Hand-over note: small surveillance aircraft for a rental firm

The customer rents equipment to search teams, estate managers and site inspectors. They want a small fixed-wing camera drone that one person can carry to a field, launch by hand and land on its belly. Their hirers are often new to it, and units come back knocked about. They expect to take 200 a year.

What they asked for:
- 90 minutes in the air on one charge, at a flying mass of 1.6 kg or less.
- Cruise at up to 20 m/s, with gusts and pull-ups to 3 g.
- Landings on short grass and stubble, with no runway or net.
- A wide colour view, a close colour view and a thermal view. The cameras must look at least 300 degrees round and from the horizon to straight down.
- The cameras must survive the landing. When the pilot calls for landing, they must be safe within 10 seconds.
- Live pictures in flight to the firm's existing ground stations, which use 2.4 GHz.
- Use in light rain, from -10 to 35 C.

Carriage and handling:
- Every piece must lie in the firm's standard case bay, 750 x 600 x 250 mm. Several bays per aircraft are acceptable.
- A hirer readies the aircraft and changes the battery without tools. It must not be possible to fit the battery the wrong way round.
- Recordings leave on a microSD card. The workshop's service lead is USB-C.
- Counter staff must be able to replace a wing, a propeller blade, a control servo or a worn underside with hand drivers. They have no soldering bench.

The firm's worst experience with other aircraft is damage in the last second of a flight and while packing up. They would rather see something come loose and go back on than see it break.

## Design

**What the flight asks for**

1. **Energy.** I assume a lift-to-drag ratio of 11.5 and a 50% efficient drive. At 14 m/s, 1.6 kg needs 15.7 / 11.5 x 14 / 0.5 = 38 W. Cameras, video, radio and sensors add 9 W. For 90 minutes that is 47 x 1.5 = 70 Wh, so I take four lithium polymer cells: 15.4 V x 4.55 Ah = 70 Wh, with no reserve.

2. **A tailless wing with a pusher propeller.** A tail on a boom would need another joint to fit the 750 mm bay. A nose propeller would stand in the cameras' view and reach the ground first. The flying wing spans 1.2 m and is 705 mm long. Elevons do the work of both elevator and ailerons, and winglets give it direction.

**Landing without breaking anything**

3. **Cameras that retract.** A fixed ball low enough to see all round would hang at least 38 mm below the keels and take every landing. Mine rises 48 mm on a lead screw, to about 10 mm inside the keels' line. At 9.5 mm/s that takes 5 s. The moving unit is estimated at 0.2 kg, so 3 g asks for 6 N. It hangs about 50 mm ahead of bushes 11 mm apart, so friction of 0.15 adds 2 x 6 x 50 / 11 x 0.15 = 8 N. The drive gives 6 N rated and 21 N stalled, so 3 g slows it, and the screw holds without power. The carriage runs on two 4 mm rods, one in bushes and one in a slot, so their pitch can't bind it.

4. **Blades that fold.** The propeller is 203 mm across on an axis 17 mm above the wing datum, so a fixed blade would reach over 30 mm below the keels. An O-ring folds both blades when the motor stops. At 11,000 rpm a blade of about 3.5 g, centred 45 mm out, pulls 0.0035 x 0.045 x 1150² = 210 N. Each hub cheek takes half. At the pivot screw's 2.4 mm relief that is 105 / 4.5 = 23 MPa in shear. Tightening at the 0.8 N m limit adds about 0.8 / (0.2 x 0.003) = 1,330 N, or 295 MPa of tension, and about 390 MPa with the twist, so the screw is made from cold-drawn stainless bar, which must be ordered with a higher yield strength. The screw's shoulder seats on the lower cheek, so tightening it doesn't pinch the blade.

5. **An underside that wears and is replaced.** A 1 mm polypropylene shell covers the belly. Two nylon keel strips take the scraping, and the same four screws hold strips and shell.

**Wings that come off**

6. **Rods and detents.** Two 6 mm carbon tubes per wing enter the body. Aluminium ferrules protect their ends, and spring balls hold them. Bolts would need a tool and wouldn't let go in a knock. A wing lost in flight could hurt people, so the detents must hold 1.5 times the pull of a hard sideslip. At 20 m/s and a lift coefficient of 1, I estimate 245 Pa x 0.0114 m² = 2.8 N outward on a winglet, and the wing's own 0.2 kg adds 2 N at most: 4.8 x 1.5 = 7.2 N. Balls of 4.5 N, on a groove with a slope of 0.56, would hold only 2 x 4.5 x 0.56 = 5 N a wing. These start at 9 N and draw each wing in with at least 2 x 9 x 0.56 = 10 N, before friction. They let go less easily in a knock. The hold in a sideslip and the release are both to be tested.

7. **Bending at 3 g.** At 2.25 kg, which is what this build weighs, one outer wing lifts about 23 N, centred 232 mm from the rod's inner end. That gives 5.3 N m there and 4.6 N m at the wing's root. If the main rod took it all, it would see 4,600 / 17 = 271 MPa, which carbon carries easily. The nylon socket would see 5,300 / 153 = 35 MPa, not far below its strength of about 48: a factor of 1.4, where aircraft need 1.5. At 1.55 kg it sees 35 x 1.55 / 2.25 = 24 MPa, a factor of 2. The front rod shares the load by an amount I can't state. The detent's bore in the socket's wall isn't counted, and its stress has to be worked out.

8. **Servos in the body.** Servos in the wings would need an electrical plug that hirers could damage. Instead, a steel tongue on each elevon enters a slotted servo shaft. Its wedge, 4 degrees on each face, is drawn tight by the detents. At 20 m/s and full travel I estimate 245 Pa x 0.333 x 0.07 x 0.07 m³ x 0.3 = 0.12 N m, against 0.15 rated and 0.45 stalled. A 3 mm carbon rod runs along the elevon, but its fibres lie lengthwise: at a shear modulus of 5 GPa it alone would twist by 0.12 x 0.3 / (2 x 0.04) = 0.45 rad, or 26 degrees. What the lighter foam carries has to be worked out; a braided tube may be needed. The hinge is a rubber strip, whose stiffness adds to the torque and is to be measured.

**Seeing and sending**

9. **Pan and tilt.** Direct-drive motors avoid gear play. Pan covers 349 degrees and tilt 267. An 80 g head 5 mm off balance needs 0.004 N m against 0.02. Leads pass through the hollow spindles, so both axes have stops.

10. **Heat and aerials.** The processor and radio make 7 W under an aluminium plate with 22 short pins in the roof. With about 0.0082 m² exposed, it warms by 7 / (50 x 0.0082) = 17 K in flight. In still air that becomes about 85 K, so the autopilot cuts the payload at 55 C on the ground. Two rubber fins hold the 2.4 GHz aerials and bend when the aircraft is turned over.

**Battery**

11. **One handle does three jobs.** It carries the pack, pulls it off its connector and, folded, locks it under two pegs. A key rib stops a reversed pack above the connector's blades. The card and USB-C sockets open into the same bay, under one sealed lid.

**Materials and making at 200 a year**

12. **Foam over a carbon frame.** Foam takes knocks, and the frame carries wing loads from side to side and holds the motor. The foam is 150 g/L, so wings, body and belly filling are cored out. Two 34 g brass slugs in the nose set the balance.

- Body, wings, elevons and fillings: moulded foam, with 1.2 to 1.5 degrees of draft in most of the body's pockets.
- Deck, lid, covers, sockets and gimbal structure: PA12 printed from powder. The quantity doesn't justify some thirty injection moulds, and hooks and ducts need no draft.
- Blades: injection-moulded PA6-GF30, since pitch and balance must repeat.
- Belly shell: thermoformed polypropylene. Pitot mast: resin print.
- Hub and heat sink: milled aluminium. Ferrules, servo shafts and gimbal hubs and spindles: turned aluminium. Blade screws: turned stainless steel.
- Fins: EPDM moulded over the aerials.
- Bought: motor, servos, gimbal motors, cameras, cells, bearings, carbon tubes, latch and seals.

**Wiring**

Battery power runs aft in the belly's right channel. Gimbal, video and nose leads run forward in the left one. A loop in the well follows the lift. The wings have no wires.

**Assembly**

1. Glue the frame in a jig and mould the body round it.
2. Fit detents, posts and balance slugs, then the deck with its fins and port board.
3. Fit servos, motor controller and motor.
4. Build the gimbal from the head up, and hang it under the nose tray on rubber dampers.
5. Plug the leads into the heat sink's board stack, lower it in and screw it from below.
6. Close the belly, then fit pitot, hub and blades.
7. Plug on the wings, push in the battery, fold its handle and shut the lid.

For service, with the wing unplugged, a servo comes out with its cover after two screws. Each blade comes off after one.

**Check against the brief**

- 200 a year: the processes suit it.
- 1.6 kg: missed. This build is estimated at 2.25 kg. The foam must change to 30 g/L, which should bring it to about 1.55 kg, with the balance set anew and strength tested. That leaves only 50 g, so the aircraft is to be weighed, and the thin walls round the cores need a moulding trial.
- 90 minutes: missed. Drive power rises to 38 x (2.25 / 1.6)^1.5 = 63 W, and 70 / (63 + 9) gives 58 minutes. At 1.55 kg, 70 / (36 + 9) gives 93 minutes, but with no reserve, on assumed drag and before what a lower ball adds. The 9 W also leave out autopilot, servos and gimbal motors; 2 W more give 89 minutes, and cold cells yield less. The cells must be sized for all this, and the time is to be measured in flight.
- Hand launch: to be tested. At 67 N/m² it stalls near 10.5 m/s, so it needs a firm throw; at 1.55 kg the stall falls to 10.5 x (1.55 / 2.25)^0.5 = 8.7 m/s. The propeller passes the thrower's hand, so the autopilot is to hold the motor off until a throw has added 5 m/s within 0.5 s, its push has ended, and 0.3 s more have passed without that speed being lost again. That takes 5 / 0.5 = 10 m/s², which a run-up with the aircraft in hand doesn't reach. The aircraft is then at least 5 x 0.3 = 1.5 m beyond the point where the hand let go. Without any lift it would drop 0.5 x 9.81 x 0.3² = 0.44 m in that time; the height really lost is to be tested.
- 20 m/s: to be tested; the elevon torque is an estimate, and the elevon's twist must be settled first.
- 3 g: missed at 2.25 kg, with a factor of 1.4 against 1.5. With the lighter foam: to be tested, at the nylon sockets first.
- Belly landing on grass and stubble, and the cameras' survival of it: to be tested. The well stays open, so stubble can reach the ball. The autopilot is therefore to turn the lenses up while the ball rises, which takes 267 / 180 = 1.5 s at most.
- Three views: met, with 4 mm and 16 mm colour lenses and a thermal camera.
- 300 degrees round, horizon to straight down: missed. The travel is enough, with 349 and 267 degrees, but the clear view is not. In level views the belly covers part of the wide picture, and looking aft it can cover the middle too, the more so with the nose up. The ball must hang lower; how far has to be worked out, and it may cost body height. Pan must unwind at its end.
- Cameras stowed in 10 s: met, 5 s in level flight, which asks for 14 / 3 = 4.7 N. For a lower ball the stroke may grow to 9.5 x 10 = 95 mm at most.
- Live 2.4 GHz pictures: fitted, link to be tested. The firm must be asked for its stations' protocol, which the radio has to match. Long transmission on the ground is not possible.
- Light rain, -10 to 35 C: to be tested.
- Case bay, 750 x 600 x 250 mm: met. The body is about 640 x 360 x 160 mm with blades folded and cameras up; a wing is about 500 x 505 x 130 mm.
- Tool-free wings and battery, no reversed battery: met. A reversed pack stops 15 - 10.2 = 4.8 mm above the blades.
- microSD: met, with the battery out.
- USB-C: met, with the battery out and a port that gives 3 A. The battery blocks the socket, so the lead itself powers the autopilot, nose and video boards. The gimbal, cameras, servos and propeller motor stay off, and can't be run on this lead. With lift and radio off, the autopilot's side draws 1.1 - 0.6 = 0.5 A and the video board 1.8 - 0.6 = 1.2 A, together 1.7 A. In still air the processor's 4 W warm the heat sink by 85 x 4 / 7 = 49 K, so the cut at 55 C holds here too, and a long video job must pause.
- Counter repairs without soldering: met for wing, blade, servo and underside; the blade's screw needs a torque driver set to 0.8 N m.

**Next**

The model below has none of these changes. All hold up its release.

1. Lighter foam, with the balance set anew and the elevons' twist worked out.
2. A lower ball.
3. Cells sized for 90 minutes with a reserve, within the 1.6 kg.

design.py (build123d, millimetres) builds the pieces and their assembly, and ends with product, the parts list, where each made piece names the folder of its shop programs. Its other words: bodies: what moves as one, the first standing still; joins: how the copies of a body hold; joints: a tree, each at 0 in the pose drawn; after: joints that move first; holds_by: the pair that keeps a setting, or hand, or load; stops: copies that meet at the end of a range; couples: gears, screws, belts and cables; cables: drawn only; order: each copy with the way it comes from, and how far; show: about six seconds of the product at work; stands: false if it is held, hung or bolted down; comes_out: pulls right out; flexes: a piece that bends as the hinge; bends: pressed aside as the other moves; limbs: a latch, tab or flap that bends as part of its piece; yearly: how many are made in a year; spec: the ratings, loads, sizes and flows of such a product; turn: leaves its place by turning; drives: what moves each axis; tools: tool points with their payload; balances: it walks, flies, swims or balances; unit: two parts of one bought reducer or screw. Part 1 of 4:

FILE: design.py
import math
from bisect import bisect
from functools import cache

from build123d import *


# Airframe pieces have their origin at the nose: x to the right wing, y forward, z up from the wing's datum.
DATUM = 85  # the datum over the lowered gimbal's underside
AIR = Pos(0, 0, DATUM)
SIDES = (1, -1)  # right, left
PILOT_22, PILOT_29 = 1.7, 2.3  # holes for screws of 2.2 and 2.9 that form their own thread
SCREW_FLOOR = 1.4  # the wall under a sunk head

# ---- Skin
# Fuselage: y, half width, height over and depth under the chord surface, fullness of the upper section, slope of its flank (0.5 upright, 1 leaning)
FUSELAGE = [(-520, 90, 0, 0, 2.2, 1), (-485, 100, 8, 4, 2.2, 1), (-450, 110, 17, 10, 2.6, 1), (-416, 118, 28, 16, 3.2, 1), (-380, 123, 40, 21, 3.6, 1), (-341, 126, 53, 24, 3.7, 1),
            (-300, 126, 61, 26, 3.6, 1), (-250, 123, 65, 27, 3.3, 0.95), (-200, 115, 66, 28, 2.5, 0.8), (-175, 110, 66, 28, 2.3, 0.68), (-160, 105, 66, 28, 2.2, 0.6), (-140, 94, 65, 28, 2.2, 0.53),
            (-100, 79, 61, 27, 2.3, 0.5), (-60, 63, 53, 25, 2.2, 0.5), (-40, 53, 45, 23, 2.1, 0.5), (-20, 37.5, 32, 18, 2, 0.5), (0, 0, 0, 0, 2, 0.5)]
# Wing: x, y of the leading and the trailing edge, z of the two
WING_PLAN = [(0, -108, -515, -3.5, 6), (20, -119, -515, -3, 6), (70, -144.5, -506, -2.5, 6), (105, -163, -499, -2.5, 6), (130, -176, -503, -3, 5.5), (200, -212, -518, -5.5, 3),
             (400, -316, -561.5, -13, -4.5), (445, -339, -571.5, -15, -6), (480, -361, -579.5, -16.5, -7.5), (520, -399, -591, -18, -10), (550, -430, -600, -19, -12)]
# Winglet: leading and trailing point, the lean of the section from upright, thickness
WINGLET = [((561, -442, -19), (560, -603, -12), 6, 13.5), ((571, -455, -18.5), (569, -607, -12), 20, 12.5), ((579, -469, -16), (576, -613, -9), 40, 11.5),
           ((585, -484, -11.5), (581, -621, -3), 60, 10.5), ((588.5, -501, -4), (583, -629, 5), 76, 9.5), ((590, -517, 6), (585, -637, 14), 83, 9),
           ((591, -533, 17), (586.5, -645, 24), 85, 8.5), ((591.5, -549, 28.5), (588, -653, 34), 85, 8), ((592, -565, 40), (590, -662, 45), 85, 7.5), ((593, -581, 52), (591, -671, 56), 85, 7),
           ((594, -597, 64), (593, -679, 67), 85, 6.5), ((595, -613, 76), (594.5, -688, 78), 85, 6), ((595.5, -629, 88), (596, -697, 90), 85, 5.5), ((596.5, -645, 100), (598, -705, 101), 85, 5)]
THICK, CAMBER, EDGE = 0.09, 0.016, 1.5  # of the chord; half of the trailing edge's thickness
BLEND = 3  # the higher, the tighter the fillet between fuselage and wing
BODY_STATIONS = range(-192, 193, 6)
WING_STATIONS = range(110, 551, 11)


def between(table, at):
    """A table's row at any value of its first column, on smooth curves that never overshoot."""
    at = min(max(at, table[0][0]), table[-1][0])
    k = min(bisect([row[0] for row in table], at), len(table) - 1)
    step = table[k][0] - table[k - 1][0]
    t, row = (at - table[k - 1][0]) / step, []
    for i in range(1, len(table[0])):
        rates = [(table[j][i] - table[j - 1][i]) / (table[j][0] - table[j - 1][0]) for j in (max(k - 1, 1), k, min(k + 1, len(table) - 1))]
        p, q = (2 * a * b / (a + b) if a * b > 0 else 0 for a, b in zip(rates, rates[1:]))
        row.append((1 + 2 * t) * (1 - t) ** 2 * table[k - 1][i] + t * (1 - t) ** 2 * step * p + t * t * (3 - 2 * t) * table[k][i] + t * t * (t - 1) * step * q)
    return row


def fuselage(y):
    """Half width, height, depth and fullness at y. The squares are interpolated, which keeps the nose round."""
    *squares, full, flank = between([(at, w * w, h * h, d * d, *rest) for at, w, h, d, *rest in FUSELAGE], y)
    return *(math.sqrt(max(v, 0)) for v in squares), full, flank


def airfoil(s, chord, thick):
    """Height over and depth under the chord line at the share s of the chord: a four-digit thickness on a reflexed camber line."""
    s = min(max(s, 0), 1)
    half = 5 * (thick - EDGE / 2) * (0.2969 * math.sqrt(s) - 0.126 * s - 0.3516 * s ** 2 + 0.2843 * s ** 3 - 0.1036 * s ** 4) + EDGE * s
    camber = CAMBER * chord * 10 * s * (1 - s) * (0.8 - s) * (1 - s / 2)
    return half + camber, half - camber


def skin(x, y):
    """The z of the upper and of the lower surface."""
    lead, trail, z_lead, z_trail = between(WING_PLAN, abs(x))
    s = (lead - y) / (lead - trail)
    over, under = airfoil(s, lead - trail, THICK * min(lead - trail, 330))
    width, height, depth, full, flank = fuselage(y)
    out = min(abs(x) / width, 1) if width else 1
    middle = z_lead + s * (z_trail - z_lead)
    join = lambda a, b: (abs(a) ** BLEND + b ** BLEND) ** (1 / BLEND)
    return middle + join(over, height * (1 - out ** full) ** flank), middle - join(under, depth * (1 - out ** (1 + 2 * flank)) ** flank)


def leading_edge(x):
    """The y of the outline's front at x, on the nose or on the wing."""
    front, back = 0, between(WING_PLAN, abs(x))[0]
    for _ in range(40):
        y = (front + back) / 2
        front, back = (front, y) if fuselage(y)[0] > abs(x) else (y, back)
    return front


def shares(count):
    """Places along a chord, close together at the nose."""
    return [(1 - math.cos(2.4 * k / count)) / (1 - math.cos(2.4)) for k in range(count + 1)]


def station(x, count):
    """The points round a section of the skin, from the upper trailing edge over the nose to the lower."""
    lead, trail = leading_edge(x), between(WING_PLAN, abs(x))[1]
    heights = [(y := lead + s * (trail - lead), *skin(x, y)) for s in shares(count)]
    return [(x, y, top) for y, top, _ in heights[::-1]] + [(x, y, bottom) for y, _, bottom in heights[1:]]


def winglet_station(lead, trail, lean, thick, count):
    lead, chord, up = Vector(lead), Vector(trail) - Vector(lead), Vector(-math.sin(math.radians(lean)), 0, math.cos(math.radians(lean)))
    heights = [(lead + chord * s, *airfoil(s, chord.length * (1 - lean / 90), thick)) for s in shares(count)]
    return [p + up * over for p, over, _ in heights[::-1]] + [p - up * under for p, _, under in heights[1:]]


def closed(points):
    return Wire([Edge.make_spline(points, parameters=list(range(len(points)))), Edge.make_line(points[-1], points[0])])


@cache
def body_skin():
    return Solid.make_loft([closed(station(x, 26)) for x in BODY_STATIONS])


@cache
def wing_skin():
    return Solid.make_loft([closed(station(x, 14)) for x in WING_STATIONS] + [closed(winglet_station(*row, 14)) for row in WINGLET])


# ---- Wing joint: x runs out along the elevon's hinge, y forward along the joint, z up from the hinge
SWEEP, DROOP, HINGE_ROOT = 12, 2.2, (129, -432, 10.8)
WING = Pos(HINGE_ROOT) * Rot(0, 0, -SWEEP) * Rot(0, DROOP, 0)
ELEVON_END, END_GAP, END_DRAFT, ROOT_GAP, RIB = 455, 2.5, 3.5, 2.2, 1.8  # the end is an x of the aircraft
GROOVE_FRONT, GROOVE_BACK, WEB_GAP = 30, 20, 0.8  # the two flanks of the hinge's groove from upright; half the gap at the top
WEB_FROM, WEB_TO, WEB_LEG, WEB_WALL = 16, 326, 7, 0.8
ELEVON_TRAVEL = 22
HORN_D, HORN_L = 9, 13
TORQUE_ROD, TORQUE_AT, TORQUE_L = 3, (-11, -6), 300
ROD_D, ROD_BORE, ROD_IN = 6, 4, 33  # wing rods, and how far they run unbroken into the body
RODS = [(40, -5.3, 300), (196, -12, 60)]  # rear, front: y, z and length in the wing
SPAR_ROOT = (WING * Pos(0, *RODS[0][:2])).position  # the wing's zero: its foam shrinks onto the main rod, which is moulded in. The front rod is glued in afterwards, on a jig at the sockets' pitch
DETENT, DETENT_HOLE = 19, 6  # the detent lies inboard of the joint, over a hole in the underside
TIP_D, TIP_L, TIP_VENT, TIP_GROOVE, TIP_PLAY = 8, 36, 3, 0.5, 0.1  # the ferrule over a rod's end, and its play in the socket
PLUNGER_D, PLUNGER_L, PLUNGER_BALL, PLUNGER_FACE = 5, 6, 3, TIP_D / 2 + 0.4
ELBOW, SLEEVE, SOCKET_WALL, PLAY = 40, 22, 2.2, 0.2  # rod socket; the play of a glued or sliding tube
GROOVE_SHIFT = 0.2  # the detent's ball stands on its groove's flank, and draws the wing in

FOAM_WALL, CORE_DRAFT = 3.3, 0.55
WING_CORES = [(13.5, 33.5, 360, 360), (46.5, 100, 405, 365), (103.2, 146, 360, 280), (149.2, 189.5, 250, 120)]  # y of the rear and of the front edge, and how far out each runs
BODY_CORES = [((-312, -6.4, 13.7), (-252, -7, 10.7), 107), ((-373, -4, 11.4), (-317, -6.2, 13.7), 89)]  # y, floor and roof of the rear and of the front edge; x of the inner end
BELLY_CELLS, BELLY_CELL, BELLY_CELL_SHARE = (-385.5, -342.5, -299.5, -256.5), 37, (0.92, 1, 0.88)
WEIGHT_AT, WEIGHT_D, WEIGHT_L = (11, -27, -15), 13, 30  # two brass slugs bring the balance point 12 ahead of the neutral point

# ---- Carbon frame
CROSS_D, CROSS_BORE, CROSS_SHORT = 8, 6, 5
LONGERON_D, LONGERON_X, LONGERON_FROM, LONGERON_TO, LONGERON_DROP = 6, 17, -501, -227, 9
FRAME_MIDDLE = Vector(0, (LONGERON_FROM + LONGERON_TO) / 2, 0)  # the body's zero: its foam shrinks onto the frame
TAIL_SLEEVE, MOUNT_SLEEVE = (-477, -422), (-502, -484.5)  # the longerons run through the tail node, and carry the motor mount on their ends
ELBOWS = [(WING * Pos(-ELBOW, y, z)).position for y, z, _ in RODS]
BELLY_TILT = math.degrees(math.atan2(ELBOWS[0].Z - ELBOWS[1].Z, ELBOWS[1].Y - ELBOWS[0].Y))
# The belly's plane holds the longerons; its origin lies under the nose
BELLY = Pos(0, 0, ELBOWS[1].Z + ELBOWS[1].Y * math.tan(math.radians(BELLY_TILT)) - LONGERON_DROP / math.cos(math.radians(BELLY_TILT))) * Rot(-BELLY_TILT, 0, 0)
NODE_Y = [(BELLY.inverse() * Pos(elbow)).position.Y for elbow in ELBOWS]

# ---- Belly: y, half width at the plane, depth, fullness
HULL = [(-520, 21, 14, 3.4), (-503, 25, 17, 3.4), (-460, 36, 23, 3.4), (-410, 49, 30, 3.4), (-335, 60, 37, 3.4), (-285, 64, 39.5, 3.3), (-240, 66, 40, 3.1), (-200, 67, 39, 2.8),
        (-165, 67, 37, 2.6), (-125, 63, 33, 2.5), (-85, 53, 26, 2.4), (-60, 44, 20, 2.4), (-40, 34, 13.5, 2.4), (-25, 22, 8, 2.4), (-15, 8, 4.5, 2.4)]
HULL_END, HULL_WALL, HULL_DRAFT = -503, 1, 3
MOUTH_R, FLARE_Z, FLARE_TILT, FLARE_SLOPE = 58.5, -27, 5, 38  # the gimbal's opening
RIM = [(-192, -24.6), (-176, -19.1), (-160, -16.5), (-146, -15.8), (-135, -16.3), (-123, -18.6)]  # y and z where the formed sheet blunts the ridge beside the opening
KEEL_W, KEEL_H, KEEL_PLAY = 7, 3.2, 0.2
POST_Y, TAIL_POST_Y, POST_D, POST_L = (-36, -72, -256), -479, 7, 44  # the belly's screws
CHIN_POSTS, CHIN_SLOPE, CHIN_END = POST_Y[:2], 17, 1.4  # the chin's screws stand square to its slope
CHANNEL_X, CHANNEL_W, CHANNEL_H = 32, 12, 10  # cable ways
BELLY_FOAM, CHIN_FOAM = (-410, -232), (-101, -28)
GRIP_AT, GRIP_W, GRIP_L, GRIP_TOP = (89, -294), 27, 38, -7  # the ground sensor's recess
SENSOR = (17, 28, 22)

# ---- Deck: outlines of the right half, from the front back
DECK_RIM = [(72, -249), (87, -264), (87, -316), (79, -342), (77, -372), (66, -392), (54, -410), (35, -421)]
LID = [(69, -254), (82, -267), (82, -314), (78, -328), (71, -334)]
BAY = [(68, -256), (80.5, -268), (80.5, -318), (74, -342), (72, -372)]
BAY_REAR = [(71, -366), (71, -373), (61, -390), (51, -406), (33, -417)]
BAY_FLOOR, BAY_STEP, PANEL_T, WALL, LEDGE = 3, 13.5, 1.5, 1.2, 4
SEAL_T, SEAL_WALL, SINK_SEAL_T = 4, 0.35, 1  # a hollow seal of 5 and a foam strip of 1.5, drawn as squeezed
TAB_GAP, TAB_X, TAB_Y, TAB_Z = 0.3, LID[1][0] - LEDGE, 15, 37  # the lid's two hooks, on the right
LID_HOOK, LID_PIVOT, LID_TIP = (8, 3, 1.6), (TAB_X, 0, 56), 10  # width, thickness and depth of the square catch; tipped so far, the lid is off its hooks
NOSE_TAB = (6, 0.8, 0.75, 30)  # width, thickness, depth of the catch and slope of its face
NOSE_TAB_X = 9.5  # the front tabs' windows stand clear of the pitot's ducts
LATCH_AT, LATCH, STRIKE, STRIKE_Z, LATCH_STROKE = (-73.3, -307, 27), (7, 10, 16), (3, 4, 12), 37, 1.5  # the push latch, on the left
LID_RIBS, LID_RIB_L, LID_RIB_H = (-259.3, -328.7), 128, 14  # they keep the long edges down on the seal
PUSH_AT, PUSH_D = (-66, -295), 14
PACK, PACK_Y, CELL = (136, 64, 35), -294, (128, 50, 7.5)
PACK_AT = Pos(0, PACK_Y, BAY_FLOOR + WALL)
PLUG_AT, PLUG, CELL_Y, MANAGER_AT, MANAGER = (36, -25.5), (24, 8, 8), 5.4, (-22, -28.3), (70, 5, 28)
PIVOT_Y, PIVOT_Z, EAR_X, HANDLE_REACH, HANDLE_BAR, HANDLE_HUB, PEG_D = 3.4, PACK[2] + 4.7, (59, 64), 27, (6.5, 5), 9, 4  # the pivot lies over the pack's weight
CATCH_X, CATCH_T, CATCH_GAP, CATCH_NUB, CATCH_BEND = (12, 28), 1.5, 0.7, 0.65, 5  # the folded handle clicks under a catch
GUIDE_X, GUIDE_Y, GUIDE_PLAY, PACK_CHAMFER = (20, 55), 10, 0.3, 0.8  # the tray's ribs, which ramp out to its walls
PACK_KEY, PACK_KEY_TOP = (GUIDE_X[1], 3, 4.4), 15  # x, width and depth of the rib that stops a reversed pack over the socket's blades
PORT_BOARD, PORT_AT, PORT_HOLES = (36, 26), (0, -344.1, 16), [(-14.5, -9.5), (14.5, -9.5)]  # memory card and service socket, in the battery bay's rear wall

# ---- Heat sink and the boards under it
SINK = Pos(0, -378.5, 44.6) * Rot(17, 0, 0)
SINK_PLATE, SINK_T = [(43, 39), (48, 34), (48, -28), (33, -39)], 2
PIN_D, PIN_H, PIN_PITCH, PIN_ROWS = 5, 2.5, 12.4, [(31, 5), (19, 6), (-19, 5), (-31, 6)]
BOARD, BOARD_Y, BOARD_T = (76, 56), 1.5, 1.6
STACK_X, STACK_Y = 33, (-23.25, 24.5)
STACK_HOLES = [(x, y) for x in (-STACK_X, STACK_X) for y in STACK_Y]
PLUG_WINDOWS = [(0, 0.7, 88, 36), (0, 0, 58, 70)]  # the stack passes the deck with its leads plugged
BOARD_HOLES = [(x, y - BOARD_Y) for x, y in STACK_HOLES]
BOSS_D, BOSS_H, STANDOFF = 6, 7, 8
VIDEO_Z = -SINK_T - BOSS_H - BOARD_T
PILOT_Z = VIDEO_Z - STANDOFF - BOARD_T
MODULES, MODULE_H = {"processor": (-14, -5.5, 29, 38), "radio": (15, -3.5, 26.5, 33)}, 4.5  # middle and size
PAD, PAD_T = (24, 30), 3  # squeezed to 2.5 between module and heat sink
STACK_ACCESS = (-388.5, 9, 20)  # y and size of the shafts, beside the rear cross tube, through which a straight driver reaches the rear stack screws
FIN_AT, FIN_LEAN, FIN_ROOT, FIN_TIP, FIN_FROM, FIN_TO = (58, -361, 46), 19, (6.5, 39), (3.2, 18), -12, 61
RADIATOR = (0.4, 10, 66)

# ---- Nose
NOSE_PANEL = [(15, -115), (24, -124), (24, -222), (16, -230)]
TRAY_FLOOR, TRAY_T, TRAY_INSET = 48.5, 1.5, 3.5
KEY_Y, KEY_D = -149, 16
PITOT_Y, PITOT_TOP, PITOT_SECTION, PITOT_SCREWS = -89, 97, (7, 18), 18
PITOT = Pos(0, PITOT_Y, 55.4) * Rot(-11, 0, 0)
FOOT, FOOT_T, DUCT_D, DUCT_Z = (14, 50), 3.4, 2.6, -9.7
PITOT_BORE, PITOT_PLAY = 5.2, 0.5  # the mast's two plugs pass foot and tray freely, and seal on their ends; the foot's pocket and screws locate the mast
PITOT_LINES = [(3.6, 4), (-3.6, -4)]  # total and static pressure: x of the duct in the tray, and y of the one in the mast
STATIC_D, STATIC_Z, SUMP_Z, WEEP_D = 1.2, 84, 38.5, 0.8  # each line falls into a sump, which weeps into the gimbal's well
NOSE_SEAL_T, KEY_SLOT = 0.6, (0, 4.6, 6, 3.4)  # the panel's gasket; the way of the key's plug
NOSE_BOARD, NOSE_BOARD_AT, NOSE_HOLES = (39, 32), (0, -145, 53.5), [(-15.5, 1), (15.5, 1)]
GNSS, GNSS_Y = (30, 30, 9), -179
NOSE_LEAD_WAY, NOSE_LEAD_TOP = (-19.5, -214.5, 7, 10), 54

# ---- Servo: z runs out along the hinge from the wing joint, x forward
SERVO_X, SERVO_W, SERVO_Z, SERVO_EAR_Z, SERVO_HOLES = (-6, 17), 12, (-61, -36), (-43.5, -42), (-8.6, 19.6)
SPLINE_D, SPLINE_TEETH, SPLINE_L = 5, 25, 3.5
SHAFT_D, SHAFT_BORE, COLLAR_D, SHAFT_BEARING_Z = 6, 4, 8, -22
TONGUE_T, TONGUE_W, TONGUE_IN, TONGUE_OUT, TONGUE_NOSE = 2, 5.8, 8.5, 6, 8.5  # the elevon's coupling; how far it enters the horn, and how far its shoulders and its nose stand out
WEDGE, WEDGE_FROM, WEDGE_EARLY = 4, -3.2, 0.3  # tongue and slot taper, and seat so much before the wing does: the detents draw them tight
SLOT_MOUTH, SLOT_RAMP, SLOT_END = 4.6, 2.6, -6.4  # the V mouth gathers an elevon that stands 30 degrees off
SERVO_POSTS, SERVO_POST_L = [(101, -413.3, 15), (75, -432, 18.4)], 16.5  # their tops, on the aircraft
SERVO_PATCH = [(65.5, -393), (90, -392), (100, -397), (110, -410), (113, -418), (130.4, -425), (127.4, -439), (105, -437), (100, -439), (70, -436), (63, -430), (57, -406)]
SERVO_POCKET = [(65, -396), (88, -396), (98, -401), (102, -416), (133, -427.5), (131, -438), (98, -434.5), (70, -433), (65, -428), (60, -407), (53, -402), (59, -391)]

# ---- Propeller drive: the motor's z runs aft
THRUST_Z, MOUNT_D, MOUNT_FROM, MOUNT_TO, BULKHEAD, COWL_TO = 17, 42, -484, -516, (-504, -507), -536
SPINE = [(-412, 3, 22), (-424, 10, 30), (-436, 15, 34), (-448, 18.5, 36), (-460, 20.5, 37.3), (-472, 21, 38), (MOUNT_FROM, 21, 38)]  # y, half width, top
EAR_AT, EAR_Z = (29, -497), (3.4, 12.2)
MOTOR = Pos(0, BULKHEAD[1], THRUST_Z) * Rot(90, 0, 0)
MOTOR_D, MOTOR_L, MOTOR_HOLES = 35, 27, [(12.5, 0), (-12.5, 0), (0, 9.5), (0, -9.5)]  # the 19 x 25 cross of 28 mm outrunners
PROP = Pos(0, BULKHEAD[1] - MOTOR_L, THRUST_Z)
HUB_T, HUB_SLOT, HUB_FLOOR, HUB_SCREWS, HUB_PILOT = 13, 6.2, -8, 5.5, 4
HUB_OUTLINE = [(8.5, 0), (8.5, -4), (13.5, -6), (14.5, -13), (13, -17.5), (6, -22.5)]
BLADE_SHAFT_HEAD, BLADE_SHAFT_SOCKET = 1.9, (2, 1.4)
BLADE_THREAD, BLADE_RELIEF, BLADE_HEAD_GAP, EYE_LEAD_IN = (3, 0.5), (2.4, 1), 0.1, 0.3  # the shaft's M3 and pitch; diameter and width of its relief; the air under its head; the chamfer of the hub's eye
BLADE_AT, BLADE_PIN, BLADE_PLAY, ROOT_R, ROOT_T = (10, -13), 4, 0.2, 4.5, 6
BLADE_OPEN, BLADE_FOLD = -9, 80
HOOK_R, HOOK_ANGLE, HOOK_D, CORD = 7, 245, 2, 1  # the O-ring's peg on each blade
# Blade: distance from its pivot, y of the section's middle, chord, pitch angle, thickness
BLADE = [(6, -0.8, 8, 64, 3.8), (9.5, -1, 11, 62, 3.7), (13, -1.5, 21, 49, 3.4), (18, -2.2, 26, 42, 3.1), (24, -2.8, 26, 36, 2.8), (33, -3, 24, 29, 2.5), (43, -3, 22, 24, 2.2), (53, -4, 19, 21, 2),
         (62, -5.3, 16, 18, 1.7), (70, -7.3, 13, 16, 1.5), (78, -10, 10, 15, 1.4), (85, -13.5, 7, 14, 1.3), (91.5, -18, 3, 13, 1.1)]
ESC, ESC_Y, ESC_Z, ESC_HOLES = (43, 61), -442.5, -9.5, [(x, y) for x in (-LONGERON_X, LONGERON_X) for y in (-24.5, 15.5)]
TAIL_BAY = (0, -443, 22, 48, 16)  # air over the motor board's capacitors: middle, size and roof

# ---- Gimbal: its origin is the middle of the lowered head
GIMBAL_Y, GIMBAL_Z, STROKE = -165, -56, 48  # stowed, the ball lies 10 inside the line of the keels
PAN, TILT, PAN_RANGE, TILT_RANGE = -70, -24, (-168, 181), (-180, 87)
GIMBAL = Pos(0, GIMBAL_Y, GIMBAL_Z)
YOKE = GIMBAL * Rot(0, 0, PAN)
HEAD = YOKE * Rot(TILT, 0, 0)
WELL_R, WELL_TOP = 59, 45.5
BALL_R, BALL_FLAT, FACE_Y, FACE_R, FACE_T = 29, 25.5, 20, 21, 2.5
THERMAL_AT, WIDE_AT, TELE_AT = (-8.5, 0), (9.5, 8.5), (9.5, -8.5)
WINDOWS = {THERMAL_AT: 14, WIDE_AT: 9, TELE_AT: 11}
HEAD_BOARD, HEAD_BOARD_Y, HEAD_HOLES = (38, 24), -12, [(-13, 0), (13, 0)]
TABLE_R, TABLE_Z, TABLE_TOP, TABLE_EDGE = 48, (19, 25), 33.5, 2.5
ARM_X, ARM_W, ARM_SEAT, ARM_TOP, ARM_SCREWS = (26, 39.3), 31, 32, 21, (30, 11.5)
CAP_SCREWS, HEAD_SCREWS = [(-9.5, 15), (9.5, 15)], [(-2, -20), (-2, 20)]  # y and z
# Axis motor: z from the hub's base toward the spindle's flange
AXIS_D, AXIS_L, AXIS_FLANGE, AXIS_BOLTS, AXIS_WALL, AXIS_HOLE = 24, 13.1, 2.5, 9.5, 2.5, 11
SPIGOT_D, SPIGOT_L, SPINDLE_D, SPINDLE_BORE, SPINDLE_TAIL = 10, 9.5, 5, 3.6, -3.9
STATOR_D, STATOR_Z, RING_BORE, RING_Z, RING_SEAT = 20, (3.5, 8.5), 20.6, (3.2, 11.6), 22.4
AXIS_BEARING, BEARING_FLANGE = (5, 8, 2.5), (9.2, 0.6)
CLIP_Z, CLIP_GROOVE, HALL_Z, HALL_D, HALL_BORE, THIN_BOARD = (-1.9, -1.3), 4.8, -4.3, 25, 5, 1
CLIP_SLOT = (CLIP_Z[0], CLIP_Z[0] + 0.7)  # the clip lies on the flank that it is pushed against
SHIM_T, WAVE_D, WAVE_T, SPINDLE_PLAY = 0.2, 7.5, 0.1, 0.01  # a wave washer preloads the bearings, whose inner rings slide on the spindle
BOLTS = [(AXIS_BOLTS * math.cos(math.radians(a)), AXIS_BOLTS * math.sin(math.radians(a))) for a in (0, 120, 240)]
LEAD_AT, LEAD_IN = (-8.5, 0), 0.2  # where the stator's wires pass the hub; the chamfer of a bearing seat
BEARING_SEAT, BOND = 7.99, 0.1  # the hub's seat grips its bearing; a seat in nylon has play for the adhesive
CARRIAGE_Z = TABLE_TOP + AXIS_L
PAN_MOTOR = GIMBAL * Pos(0, 0, CARRIAGE_Z) * Rot(180, 0, 0) * Rot(0, 0, 90)
TILT_MOTOR = Plane((ARM_SEAT, 0, 0), x_dir=(0, 0, -1), z_dir=(-1, 0, 0)).location
STOP_R, STOP_D = 38, 3.6  # pan stop
# Lift
SCREW_Y, GUIDES, LEGS = -52.5, [(-12, -51.6), (12, -51.6)], [(-22, -48.6), (22, -48.6)]  # the first rod guides; the second runs in a slot, so that their pitch can't bind
GUIDE_D, GUIDE_L, BUSH_D, BUSH_SEAT, BUSH_L, BUSH_Z, HOUSING_D = 4, 80, 5.5, 5.47, 6, (29, 47), 8
FOOT_Z, TOP_Z, LIFT_SEAT, LIFT_SCREW_L = (21.5, 25), (95, 97.5), (88, 90.4), 65
GUIDE_Z, LEG_X, LEG_R, RAIL_X, RAIL_Z = FOOT_Z[0] + 1, (17.5, 27), (49.5, 57.5), (14.2, 20, 21.5), 79
DAMPERS, DAMPER_D = [(x, y) for x in (-17.4, 17.4) for y in (-40, 8)], 8
CARRIAGE_W, COVER_T, COVER_GAP = 27, 0.8, 4  # the cover keeps wet grass off the gimbal board
GIMBAL_BOARD, GIMBAL_BOARD_AT, GIMBAL_HOLES = (56, 31), (0, 29.5, CARRIAGE_Z - 3), [(-24.5, -12), (24.5, -12), (0, 12)]

# ---- Where the leads meet the boards: x and y on the board. A socket on an edge faces out.
SOCKETS = {
    "autopilot": {"motor": (19, 28), "gimbal": (-24, 28), "nose": (-11.5, 28), "right servo": (21, -28), "left servo": (-21, -28), "video": (38, -11), "ground": (38, 1.5), "battery": (38, 11.6)},
    "video": {"autopilot": (38, -11), "head": (-38, 0), "port": (14, 28), "right fin": (34.5, 10), "left fin": (-34.5, 10)},
    "port": {"video": (0, -9), "card": (-7.5, 13), "service": (9.5, 13)},
    "motor": {"autopilot": (-21.5, -12), "plus": (17.5, 8), "minus": (-17.5, 8), "A": (-9.5, -26.5), "B": (0, -26.5), "C": (9.5, -26.5)},
    "nose": {"autopilot": (-12.5, -16), "satellite": (0, -16), "lift": (12.5, -16), "key": (-13, 16), "total": (2.2, 9), "static": (-2.2, 9)},
    "gimbal": {"autopilot": (28, 8.5), "video": (28, -2), "pan": (13, 15.5), "head": (-9.7, 15.5), "tilt": (-22.2, 15.5)},
    "head": {"gimbal": (-1, 9.5), "thermal": (11.5, 12), "wide": (9, -12), "tele": (-9, -12)},
}


# ---- Shapes that many pieces use
def rod(d, a, b):
    a, b = Vector(a), Vector(b)
    return Solid.make_cylinder(d / 2, (b - a).length, Plane(a, z_dir=b - a))


def block(xs, ys, zs):
    return Solid.make_box(max(xs) - min(xs), max(ys) - min(ys), max(zs) - min(zs), Plane((min(xs), min(ys), min(zs))))


def both(half):
    """A symmetric outline from its right half."""
    return [*half, *((-x, y) for x, y in half[::-1])]


def flat(points, r=0, grow=0):
    """A face in XY with rounded corners, grown or shrunk all round."""
    turn = sum(a[0] * b[1] - a[1] * b[0] for a, b in zip(points, points[1:] + points[:1]))
    wire = Wire.make_polygon(points if turn > 0 else points[::-1])
    face = Face(wire.offset_2d(grow, kind=Kind.INTERSECTION) if grow else wire)
    face = face if face.normal_at().Z > 0 else -face
    return face.fillet_2d(r, face.vertices()) if r else face


def oblong(x, y, w, l):
    return [(x + w / 2, y + l / 2), (x - w / 2, y + l / 2), (x - w / 2, y - l / 2), (x + w / 2, y - l / 2)]


def prism(face, z0, z1):
    return Solid.extrude(Pos(0, 0, z0) * face, (0, 0, z1 - z0))


def pocket(points, floor, mouth, r=3):
    """A pocket of a foam moulding, which widens by 1.5 degrees from its floor."""
    grow = abs(mouth - floor) * math.tan(math.radians(1.5))
    return Solid.make_loft([(Pos(0, 0, z) * flat(points, r + g, g)).outer_wire() for z, g in ((floor, 0), (mouth, grow))], ruled=True)


def pin(d, at, floor, mouth):
    """A round pocket of a foam moulding."""
    return Solid.make_cone(d / 2, d / 2 + abs(mouth - floor) * math.tan(math.radians(1.2)), abs(mouth - floor), Plane((*at, floor), z_dir=(0, 0, mouth - floor)))


def layer(face, low, high):
    """What lies over an outline between two heights from the upper skin."""
    top = max((max(body_skin().faces(), key=lambda f: f.area) & prism(face, 7, 90)).faces(), key=lambda f: f.area)
    return Solid.extrude(Pos(0, 0, low) * top, (0, 0, high - low))


def turned(profile):
    """A solid about z from its (radius, z) outline."""
    return Solid.revolve(Face(Wire.make_polygon([(r, 0, z) for r, z in profile])), 360, Axis.Z)


def spring_tab(width, thick, catch, slope):
    """A tab that hangs from a cover. The wall's inner face is x = 0, and the upper edge of its window z = 0."""
    fall, end = math.tan(math.radians(slope)), -2 * catch - 2
    outline = [(-TAB_GAP - thick, 20), (-TAB_GAP - thick, end), (-TAB_GAP - thick / 2, end), (catch, -catch * fall - 0.4), (catch, -catch * fall), (-TAB_GAP, TAB_GAP * fall), (-TAB_GAP, 20)]
    return Solid.extrude(Face(Wire.make_polygon([(x, -width / 2, z) for x, z in outline])), (0, width, 0))


def tab_window(width, thick, catch, slope=0):
    return block((-1, 3), (-width / 2 - 0.4, width / 2 + 0.4), (-2 * catch - 2, 0))


def hook(width, thick, catch):
    """A stiff square hook that hangs from a cover."""
    outline = [(-TAB_GAP - thick - 2, 20), (-TAB_GAP - thick, -3), (catch - 1, -3), (catch, -1.5), (catch, 0), (-TAB_GAP, 0), (-TAB_GAP, 20)]
    return Solid.extrude(Face(Wire.make_polygon([(x, -width / 2, z) for x, z in outline])), (0, width, 0))


def left(shape):
    return shape.mirror(Plane.YZ)


def sided(side, shape):
    return shape if side > 0 else left(shape)


def on_wing(side, x=0, y=0, z=0):
    """A place in either wing: its z runs out along the hinge, its x forward."""
    origin, out, ahead = ((WING * Pos(x + dx, y + dy, z)).position for dx, dy in ((0, 0), (1, 0), (0, 1)))
    flip = lambda v: Vector(side * v.X, v.Y, v.Z)
    return Plane(flip(origin), x_dir=flip(ahead - origin), z_dir=flip(out - origin)).location


def one(part):
    """The piece without the crumbs that a cut leaves."""
    return max(part.solids(), key=lambda s: s.volume)


# ---- Wings
def across_hinge(points, x0, x1):
    """A (y, z) outline of the right wing joint, drawn along the hinge."""
    return WING * Solid.extrude(Face(Wire.make_polygon([(x0, y, z) for y, z in points])), (x1 - x0, 0, 0))


def flank(angle, depth):
    return math.copysign(WEB_GAP, angle) + depth * math.tan(math.radians(angle)), -depth


def inboard(x=0):
    return WING * block((x - 200, x), (-200, 400), (-90, 90))


def end_wall(x, draft):
    """All that lies inboard of the elevon's end."""
    return Pos(x, -502, 0) * Rot(*draft) * block((-500, 0), (-300, 300), (-90, 90))


@cache
def elevon_room():
    return across_hinge([(WEB_GAP, 40), (WEB_GAP, 0), flank(GROOVE_FRONT, 40), (-260, -40), (-260, 40)], -30, 420) & end_wall(ELEVON_END + END_GAP, (0, 0, 1))


def behind_hinge(x0, x1):
    return across_hinge([(-WEB_GAP, 20), (-WEB_GAP, 0), flank(-GROOVE_BACK, 30), (-120, -30), (-120, 20)], x0, x1)


def horn_room():
    return on_wing(1) * turned([(0, -1), (HORN_D / 2 + 0.8, -1), (HORN_D / 2 + 0.3, HORN_L + 1), (0, HORN_L + 1)])


def wing_rods():
    """Their room in the foam: the main rod's own, and a bore for the front rod."""
    return [WING * rod(ROD_D + play, (-ROD_IN, y, z), (length, y, z)) for (y, z, length), play in zip(RODS, (0, PLAY))]


def torque_rod():
    return WING * rod(TORQUE_ROD, (ROOT_GAP, *TORQUE_AT), (ROOT_GAP + TORQUE_L, *TORQUE_AT))


TAPER = math.tan(math.radians(CORE_DRAFT))


def core_limit(way):
    """All that lies under the cores' roof (way 1) or over their floor (way -1). Both keep a wall to the skin, and close in toward the tip."""
    sections, ys, last = [], range(10, 191, 20), None
    for x in range(-1, 421, 60):
        spots = [(WING * Pos(x, y, 0)).position for y in ys]
        heights = [way * (skin(p.X, p.Y)[way < 0] - p.Z) - FOAM_WALL for p in spots]
        last = heights = [min(z, before - 60 * TAPER) for z, before in zip(heights, last)] if last else heights
        sections.append(Wire.make_polygon([*((x, y, way * z) for y, z in zip(ys, heights)), (x, ys[-1], -way * 40), (x, ys[0], -way * 40)]))
    return Solid.make_loft(sections, ruled=True)


@cache
def wing_cores():
    roof, floor = core_limit(1), core_limit(-1)
    plans = [[(-0.5, rear), (long, rear + long * TAPER), (short, front - short * TAPER), (-0.5, front)] for rear, front, long, short in WING_CORES]
    return [WING * one(one(prism(flat(plan), -30, 15) & roof) & floor) for plan in plans]


@cache
def make_right_wing():
    with BuildPart() as wing, Locations(-SPAR_ROOT):
        add(wing_skin())
        add([inboard(), elevon_room(), horn_room()], mode=Mode.SUBTRACT)
        add(wing_cores(), mode=Mode.SUBTRACT)
        add(wing_rods(), mode=Mode.SUBTRACT)
    return one(wing.part)


@cache
def make_right_elevon():
    with BuildPart() as elevon:
        add(wing_skin())
        add(behind_hinge(ROOT_GAP + RIB, 400) & end_wall(ELEVON_END, (0, END_DRAFT, 0)), mode=Mode.INTERSECT)
        add([horn_room(), torque_rod()], mode=Mode.SUBTRACT)
    return one(elevon.part)


@cache
def make_right_horn():
    """The elevon's root rib, with the cone that holds the tongue."""
    with BuildPart() as horn:
        add(wing_skin() & behind_hinge(ROOT_GAP, ROOT_GAP + RIB))
        with Locations(on_wing(1)):
            add(turned([(0, 0.4), (HORN_D / 2, 0.4), (HORN_D / 2, 7), (3.8, HORN_L - 2), (2, HORN_L), (0, HORN_L)]))
            add(prism(flat(oblong(0, 0, TONGUE_W + PLAY, TONGUE_T + PLAY)), 0, TONGUE_IN), mode=Mode.SUBTRACT)
        add(WING * rod(TORQUE_ROD + PLAY, (0, *TORQUE_AT), (6, *TORQUE_AT)), mode=Mode.SUBTRACT)
    return one(horn.part)


def tongue_outline():
    """Across and along the hinge. The nose finds the servo shaft's bore, and the shoulders its slot.."""
    return flat(both([(0.9, -TONGUE_NOSE), (1.7, 1.5 - TONGUE_NOSE), (1.7, -TONGUE_OUT), (TONGUE_W / 2, -TONGUE_OUT), (TONGUE_W / 2, TONGUE_IN)]))


def wedge(z):
    """Half the tongue's thickness, so far from the wing joint."""
    return TONGUE_T / 2 - (WEDGE_FROM - z) * math.tan(math.radians(WEDGE))


def make_tongue():
    with BuildPart() as tongue:
        extrude(tongue_outline(), amount=TONGUE_T)
        with BuildSketch(Plane.YZ):
            side = [(-TONGUE_NOSE, wedge(-TONGUE_NOSE)), (WEDGE_FROM, TONGUE_T / 2), (TONGUE_IN, TONGUE_T / 2)]
            add(flat([(z, TONGUE_T / 2 + way * half) for way in SIDES for z, half in side[::way]]))
        extrude(amount=TONGUE_W, both=True, mode=Mode.INTERSECT)
    return tongue.part


def mirrored(part):
    with BuildPart() as other:
        add(mirror(part, Plane.YZ, mode=Mode.PRIVATE))
    return other.part


def make_left_wing():
    return mirrored(make_right_wing())


def make_left_elevon():
    return mirrored(make_right_elevon())


def make_left_horn():
    return mirrored(make_right_horn())


def web_section():
    """Across the hinge, x forward and y up: a bridge over the gap, and a leg on each flank."""
    (xf, yf), (xb, yb) = flank(GROOVE_FRONT, WEB_LEG), flank(-GROOVE_BACK, WEB_LEG)
    return [(WEB_GAP, 0.6), (-WEB_GAP, 0.6), (-WEB_GAP, 0), (xb, yb), (xb + WEB_WALL, yb), (0, -0.4), (xf - WEB_WALL, yf), (xf, yf), (WEB_GAP, 0)]


def make_hinge_web():
    with BuildPart() as web:
        extrude(flat(web_section()), amount=(WEB_TO - WEB_FROM) / 2, both=True)
    return web.part


def make_tube(d, bore, length):
    with BuildPart() as tube:
        with BuildSketch():
            Circle(d / 2)
            if bore:
                Circle(bore / 2, mode=Mode.SUBTRACT)
        extrude(amount=length)
    return tube.part


def rod_tip_profile():
    """From the nose to the wing's root."""
    r, at = TIP_D / 2, GROOVE_SHIFT - DETENT
    return [(r - 1.2, -TIP_L), (r, 3 - TIP_L), (r, at - 1.3), (r - TIP_GROOVE, at - 0.4), (r - TIP_GROOVE, at + 0.4), (r, at + 1.3), (r, 0)]


def make_rod_tip():
    """A ferrule: the carbon runs through it, so that it carries no bending and keeps the tube from splitting."""
    bore, floor = (ROD_D + BOND) / 2, -ROD_IN - PLAY
    with BuildPart() as tip:
        with BuildSketch(Plane.XZ):
            add(flat([(TIP_VENT / 2, -TIP_L), *rod_tip_profile(), (bore, 0), (bore, floor), (TIP_VENT / 2, floor)]))
        revolve(axis=Axis.Z)
    return tip.part


def make_plunger():
    with BuildPart() as plunger:
        Cylinder(PLUNGER_D / 2, PLUNGER_L, align=(Align.CENTER, Align.CENTER, Align.MAX))
        with Locations((0, 0, 0.8 - PLUNGER_BALL / 2)):
            Sphere(PLUNGER_BALL / 2)
    return plunger.part


# ---- Frame
def toward_middle(length):
    """The point so far along the cross tube from a socket's elbow, in the socket's frame."""
    return Vector(-ELBOW, 0, 0) + (WING.inverse() * Pos(Vector(HINGE_ROOT) - Vector(length, 0, 0))).position


@cache
def socket_outside(past=0):
    with BuildPart() as socket:
        add(Solid.make_cylinder(TIP_D / 2 + SOCKET_WALL, ELBOW + past, Plane((past, 0, 0), x_dir=(0, 0, 1), z_dir=(-1, 0, 0))))
        add(rod(CROSS_D + 5.4, toward_middle(-3), toward_middle(SLEEVE)))
        add(block((-DETENT - 4, -DETENT + 4), (-3.8, 3.8), (-PLUNGER_FACE - PLUNGER_L, 0)))
    return socket.part


def make_right_socket():
    with BuildPart() as socket:
        add(socket_outside())
        add(rod(TIP_D + TIP_PLAY, (0, 0, 0), (-TIP_L - 1, 0, 0)), mode=Mode.SUBTRACT)
        add(Solid.make_cone(TIP_D / 2 + 0.7, TIP_D / 2, 0.7, Plane((0, 0, 0), z_dir=(-1, 0, 0))), mode=Mode.SUBTRACT)
        add(rod(CROSS_D + PLAY, toward_middle(CROSS_SHORT), toward_middle(SLEEVE)), mode=Mode.SUBTRACT)
        add(rod(PLUNGER_D + 0.1, (-DETENT, 0, 0), (-DETENT, 0, -PLUNGER_FACE - PLUNGER_L)), mode=Mode.SUBTRACT)
    return socket.part


def make_left_socket():
    return mirrored(make_right_socket())


def socket_place(side, y, z):
    return Pos(side * HINGE_ROOT[0], *HINGE_ROOT[1:]) * Rot(0, 0, -side * SWEEP) * Rot(0, side * DROOP, 0) * Pos(0, y, z)


DETENT_MOUTHS = [socket_place(side, y, z) * Pos(-side * DETENT, 0, -PLUNGER_FACE - PLUNGER_L) for side in SIDES for y, z, _ in RODS]


@cache
def node_outside():
    with BuildPart() as node:
        add(rod(LONGERON_D + 3, (0, -9, 0), (0, 5, 0)))
        add(rod(CROSS_D + 3, (-6, 0, LONGERON_DROP), (6, 0, LONGERON_DROP)))
        add(block((-3.5, 3.5), (-4, 4), (0, LONGERON_DROP)))
    return node.part


def make_cross_node():
    with BuildPart() as node:
        add(node_outside())
        add([rod(LONGERON_D + PLAY, (0, -9, 0), (0, 5, 0)), rod(CROSS_D + PLAY, (-6, 0, LONGERON_DROP), (6, 0, LONGERON_DROP))], mode=Mode.SUBTRACT)
    return node.part


NODES = [BELLY * Pos(side * LONGERON_X, y, 0) for y in NODE_Y for side in SIDES]


def post_end(y):
    """Where a post meets the inside of the belly shell, under the belly's plane."""
    return HULL_WALL + 0.35 - min(hull_row(y + dy)[1] for dy in (-2.2, 2.2))


@cache
def tail_outside():
    with BuildPart() as node:
        with Locations(BELLY):
            add([rod(LONGERON_D + 3, (side * LONGERON_X, TAIL_SLEEVE[1], 0), (side * LONGERON_X, TAIL_SLEEVE[0], 0)) for side in SIDES])
            add(prism(flat(both([(22, -472), (30, -482), (31.5, EAR_AT[1] - 1), (26, EAR_AT[1] - 1), (24, -482.5)])), 0.2, 3.6))
            add([rod(5.5, (x, ESC_Y + y, 0), (x, ESC_Y + y, ESC_Z)) for x, y in ESC_HOLES])
            add(Pos(0, TAIL_POST_Y, post_end(TAIL_POST_Y)) * turned([(0, 0), (2.2, 0), (2.9, 2), (2.9, 1 - post_end(TAIL_POST_Y)), (0, 1 - post_end(TAIL_POST_Y))]))
        add([rod(7.5, (side * EAR_AT[0], EAR_AT[1], EAR_Z[0]), (side * EAR_AT[0], EAR_AT[1], EAR_Z[1])) for side in SIDES])
    return node.part

def make_tail_node():
    with BuildPart() as node:
        add(tail_outside())
        with Locations(BELLY):
            add([rod(LONGERON_D + PLAY, (side * LONGERON_X, LONGERON_TO, 0), (side * LONGERON_X, LONGERON_FROM, 0)) for side in SIDES], mode=Mode.SUBTRACT)
            add([rod(PILOT_22, (x, ESC_Y + y, ESC_Z + 5.6), (x, ESC_Y + y, ESC_Z)) for x, y in ESC_HOLES], mode=Mode.SUBTRACT)
            add(rod(PILOT_22, (0, TAIL_POST_Y, -40), (0, TAIL_POST_Y, post_end(TAIL_POST_Y) + 9)), mode=Mode.SUBTRACT)
        add([rod(PILOT_29, (side * EAR_AT[0], EAR_AT[1], -2), (side * EAR_AT[0], EAR_AT[1], EAR_Z[1])) for side in SIDES], mode=Mode.SUBTRACT)
    return node.part


@cache
def frame_outside():
    """The room that the glued frame takes in the body's foam."""
    parts = [sided(side, WING * Pos(0, y, z) * socket_outside(3)) for y, z, _ in RODS for side in SIDES]
    parts += [rod(CROSS_D, (e.X - CROSS_SHORT, e.Y, e.Z), (CROSS_SHORT - e.X, e.Y, e.Z)) for e in ELBOWS]
    parts += [BELLY * rod(LONGERON_D, (side * LONGERON_X, LONGERON_FROM, 0), (side * LONGERON_X, LONGERON_TO, 0)) for side in SIDES]
    return tail_outside().fuse(*parts, *(place * node_outside() for place in NODES))


# ---- Belly
def hull_row(y):
    square, depth, full = between([(at, w * w, d, n) for at, w, d, n in HULL], y)
    return math.sqrt(square), depth, full


HULL_STATIONS = [HULL[-1][0] + (HULL[0][0] - HULL[-1][0]) * (1 - math.cos(math.pi * k / 44)) for k in range(23)]


@cache
def hull(wall=0, rise=0):
    """The belly's solid, so much inside its outer face; rise carries its sides on over the plane."""
    sections = []
    for y in HULL_STATIONS:
        y -= wall * (y - HULL[0][0]) / (HULL[-1][0] - HULL[0][0])
        (width, depth, full), ahead = hull_row(y), hull_row(y - 2)
        width -= wall * math.hypot(1, (ahead[0] - width) / 2)
        depth -= wall * math.hypot(1, (ahead[1] - depth) / 2)
        points = []
        for k in range(17):
            c, s = math.cos(math.pi * k / 16), math.sin(math.pi * k / 16)
            reach = (abs(c) ** full + s ** full) ** (-1 / full)
            points.append((c * reach * (width - depth * s * reach * math.tan(math.radians(HULL_DRAFT))), y, -depth * s * reach))
        for k in (0, -1):
            points[k] = (*points[k][:2], rise)
        sections.append(Wire([Edge.make_spline(points, parameters=list(range(17))), Edge.make_line(points[-1], points[0])]))
    return Solid.make_loft(sections)


@cache
def mouth(wall=0):
    """The gimbal's opening and its flare, in the belly's frame."""
    flare = turned([(0, 30), (MOUTH_R - 30 / math.tan(math.radians(FLARE_SLOPE)), 30), (MOUTH_R + 30 / math.tan(math.radians(FLARE_SLOPE)), -30), (0, -30)])
    flare = Pos(0, GIMBAL_Y, FLARE_Z + wall * 1.25) * Rot(FLARE_TILT, 0, 0) * flare
    spread = math.tan(math.radians(HULL_DRAFT))
    well = Pos(0, GIMBAL_Y) * turned([(0, 10), (MOUTH_R + wall - 10 * spread, 10), (MOUTH_R + wall + 50 * spread, -50), (0, -50)])
    return well.fuse(BELLY.inverse() * flare)


@cache
def belly_outside():
    return one(hull(0, 0.5).cut(mouth()))


CHIN_SCREW = Rot(CHIN_SLOPE, 0, 0) * Pos(0, 1.2, 0)  # where the screw enters a chin post


def chin_post_place(y):
    return Pos(0, y, CHIN_END - hull_row(y)[1])


def keel_seat(y):
    """The floor of a keel screw's counterbore; z runs along the screw."""
    return chin_post_place(y) * CHIN_SCREW * Pos(0, 0, -2.5) if y in CHIN_POSTS else Pos(0, y, -max(hull_row(y + dy)[1] for dy in (-2.3, 2.3)) - 0.9)


@cache
def make_belly_shell():
    with BuildPart() as shell:
        add(belly_outside())
        add(hull(HULL_WALL, 1).cut(mouth(HULL_WALL)), mode=Mode.SUBTRACT)
        add(block((-90, 90), (HULL_END, 0), (-60, 0)), mode=Mode.INTERSECT)
        with BuildSketch(Plane.YZ):
            with BuildLine():
                Spline(*RIM)
                Polyline(RIM[-1], (RIM[-1][0], -30), (RIM[0][0], -30), RIM[0])
            make_face()
        extrude(amount=70, both=True, mode=Mode.SUBTRACT)
        add([keel_seat(y) * rod(2.6, (0, 0, 0), (0, 0, 4)) for y in (*POST_Y, TAIL_POST_Y)], mode=Mode.SUBTRACT)
    return one(shell.part)


def make_keel(front, back, screws):
    with BuildPart() as keel:
        add(Pos(0, 0, -KEEL_H) * belly_outside())
        add(prism(flat(oblong(0, (front + back) / 2, KEEL_W, front - back), 2), -60, -4), mode=Mode.INTERSECT)
        add(Pos(0, math.copysign(KEEL_PLAY, GIMBAL_Y - front), -KEEL_PLAY) * hull(0, 0.5).cut(mouth()), mode=Mode.SUBTRACT)
        add([keel_seat(y) * rod(d, (0, 0, top), (0, 0, -6)) for y in screws for d, top in ((2.6, 4), (4.6, 0))], mode=Mode.SUBTRACT)
    return one(keel.part)


def make_front_keel():
    return make_keel(-17, -103, CHIN_POSTS)


def make_rear_keel():
    return make_keel(-226, HULL_END + 1, (POST_Y[2], TAIL_POST_Y))


def make_belly_post():
    with BuildPart() as post:
        add(turned([(0, 0), (2.2, 0), (POST_D / 2, 2.5), (POST_D / 2, POST_L - 0.6), (POST_D / 2 - 0.6, POST_L), (0, POST_L)]))
        add(rod(PILOT_22, (0, 0, 0), (0, 0, 9)), mode=Mode.SUBTRACT)
    return post.part


def make_chin_post():
    with BuildPart() as post:
        add(turned([(0, -2), (POST_D / 2, -2), (POST_D / 2, POST_L - 0.6), (POST_D / 2 - 0.6, POST_L), (0, POST_L)]))
        split(bisect_by=Plane(CHIN_SCREW))
        add(CHIN_SCREW * rod(PILOT_22, (0, 0, 0), (0, 0, 8)), mode=Mode.SUBTRACT)
    return post.part


def filling(ys):
    """Foam inside the belly shell between two stations, whose ends lean for draft."""
    return one(hull(HULL_WALL + 0.2, 1).cut(mouth(HULL_WALL + 0.2)) & pocket(oblong(0, sum(ys) / 2, 180, ys[1] - ys[0] - 3), -55, 0))


def trough(x, ys, width, depth):
    return pocket(oblong(x, sum(ys) / 2, width, ys[1] - ys[0]), -depth, 2, r=2)


def chin_hollows():
    return [pin(POST_D + 0.3, (0, y), -30, 2) for y in CHIN_POSTS]


def belly_hollows():
    grooves = [trough(side * LONGERON_X, (-430, -215), LONGERON_D + 3.6, 4.8) for side in SIDES]
    inside = scale(hull(HULL_WALL + 0.2, 3), BELLY_CELL_SHARE, about=(0, 0, 0), mode=Mode.PRIVATE)
    cells = [one(inside & pocket(oblong(0, y, 150, BELLY_CELL), -42, 2)) for y in BELLY_CELLS]
    return [*cells, *grooves, *(trough(side * CHANNEL_X, (-430, -205), CHANNEL_W, CHANNEL_H) for side in SIDES), pin(POST_D + 0.3, (0, POST_Y[2]), -45, 2)]


def make_chin_foam():
    with BuildPart() as foam:
        add(filling(CHIN_FOAM))
        add(chin_hollows(), mode=Mode.SUBTRACT)
    return one(foam.part)


def make_belly_foam():
    with BuildPart() as foam:
        add(filling(BELLY_FOAM))
        add(belly_hollows(), mode=Mode.SUBTRACT)
    return one(foam.part)


# ---- Body
@cache
def spine():
    sections = []
    for y, half, top in SPINE:
        shoulder = max(top - half, THRUST_Z)
        points = [(half * math.cos(math.pi * k / 10), y, shoulder + (top - shoulder) * math.sin(math.pi * k / 10)) for k in range(11)]
        feet = [points[-1], (-half - 0.4, y, 7.5), (half + 0.4, y, 7.5), points[0]]
        sections.append(Wire([Edge.make_spline(points, parameters=list(range(11))), *(Edge.make_line(a, b) for a, b in zip(feet, feet[1:]))]))
    return Solid.make_loft(sections)


def foot_outline(grow=0):
    return flat(oblong(0, 0, *FOOT), 5 + grow, grow)


@cache
def upper_pockets():
    """All that the upper half of the mould sinks into the body."""
    servo = [layer(flat(SERVO_PATCH, 1.5, 0.2), -WALL, 4), pocket(SERVO_POCKET[:9] + [(62.5, -412)], 4, 45, r=1.5), pocket([(67, -397), (67, -412), (53, -403), (59, -391.5)], BAY_STEP + 1, 45, r=1.5)]
    return [layer(flat(both(DECK_RIM), 3, 0.2), -PANEL_T, 4), layer(flat(both(LID), 3, 2), -PANEL_T - SEAL_T - WALL - 0.3, 5), pocket(both(BAY), BAY_FLOOR, 70), pocket(both(BAY_REAR), BAY_STEP, 60),
            *(pocket(oblong(side * 36, -340, 24, 52), -12, 8) for side in SIDES), *servo, *map(left, servo), pocket([(70, -338), (77, -338), (84, -316), (84, -303), (70, -303)], 8, 60, r=1.5),
            layer(flat(both(NOSE_PANEL), 3, 0.2), -2 * WALL - NOSE_SEAL_T, 4), prism(flat(both(NOSE_PANEL), 2, WALL + 0.3 - TRAY_INSET), 60, 70), pocket(tray_outline(), WELL_TOP - 2, 70, r=2),
            pocket(oblong(0, PITOT_Y - 4, FOOT[0] + 0.6, FOOT[1] + 12), 35, 66, r=5),
            pocket(oblong(0, MOUNT_FROM - 30, MOUNT_D + 0.3, 59.5), -4, 42, r=0.5), *stack_shafts(BAY_STEP + 1)]


def stack_shafts(mouth):
    """From the cross tube's middle up or down."""
    return [pocket(oblong(side * STACK_X, *STACK_ACCESS), ELBOWS[0].Z, mouth, r=2) for side in SIDES]


def servo_post_holes():
    return [pocket(oblong(side * x, y, POST_D + 0.1, POST_D + 0.1), z - SERVO_POST_L, z + 6, r=3) for side in SIDES for x, y, z in SERVO_POSTS]


def tray_outline():
    return [(v.X, v.Y) for v in flat(both(NOSE_PANEL), 0, WALL + 0.1 - TRAY_INSET).outer_wire().order_edges().vertices().sort_by(lambda v: math.atan2(v.Y + 170, v.X))]


@cache
def lower_pockets():
    """All that the lower half of the mould sinks into the body."""
    rims = []
    for z, grow in ((0, 0.3), (-24, 0.9)):
        side = [(hull_row(y)[0] + grow, y + grow * (y > -20), z) for y in HULL_STATIONS]
        other = [(-x, y, z) for x, y, _ in side]
        rims.append(Wire([Edge.make_spline(side), Edge.make_line(side[-1], other[-1]), Edge.make_spline(other[::-1]), Edge.make_line(other[0], side[0])]))
    posts = [BELLY * pin(POST_D + 0.1, (0, y), post_end(y) + POST_L, -2) for y in POST_Y]
    return [BELLY * Solid.make_loft(rims, ruled=True), pin(2 * WELL_R, (0, GIMBAL_Y), WELL_TOP, -20), *posts,
            *(pin(WEIGHT_D + 0.1, (side * WEIGHT_AT[0], WEIGHT_AT[1]), WEIGHT_AT[2] + WEIGHT_L, -20) for side in SIDES),
            *stack_shafts(-6),
            pocket(oblong(*TAIL_BAY[:4]), TAIL_BAY[4], -4),
            BELLY * pocket(both([(22.5, -471), (31, -481), (33.8, -494), (33.8, -502)]), 0.9, -8, r=1),
            pocket(oblong(-CHANNEL_X - 3, -214, 10, 21), 48.5, -14), pocket(oblong(-26, NOSE_LEAD_WAY[1], 20, 9), NOSE_LEAD_TOP, -14), pocket(oblong(*GRIP_AT, GRIP_W, GRIP_L), GRIP_TOP, -25, r=10),
            pocket(oblong(*GRIP_AT, SENSOR[0], SENSOR[1]), GRIP_TOP + SENSOR[2], GRIP_TOP - 1, r=2)]


def body_cores():
    """The hollows that open in the right wing joint."""
    def section(x, rear, front):
        corners = [(rear[0], rear[1]), (front[0], front[1]), (front[0], front[2]), (rear[0], rear[2])]
        return (Plane.YZ.offset(x) * flat(corners, 3, (x - 175) * TAPER)).outer_wire()
    return [Solid.make_loft([section(x, rear, front) for x in (175, end)], ruled=True) for rear, front, end in BODY_CORES]


@cache
def body_outside():
    with BuildPart() as body:
        add([body_skin(), spine()])
        add([sided(side, WING * block((0, 250), (-200, 400), (-90, 90))) for side in SIDES], mode=Mode.SUBTRACT)
    return one(body.part)
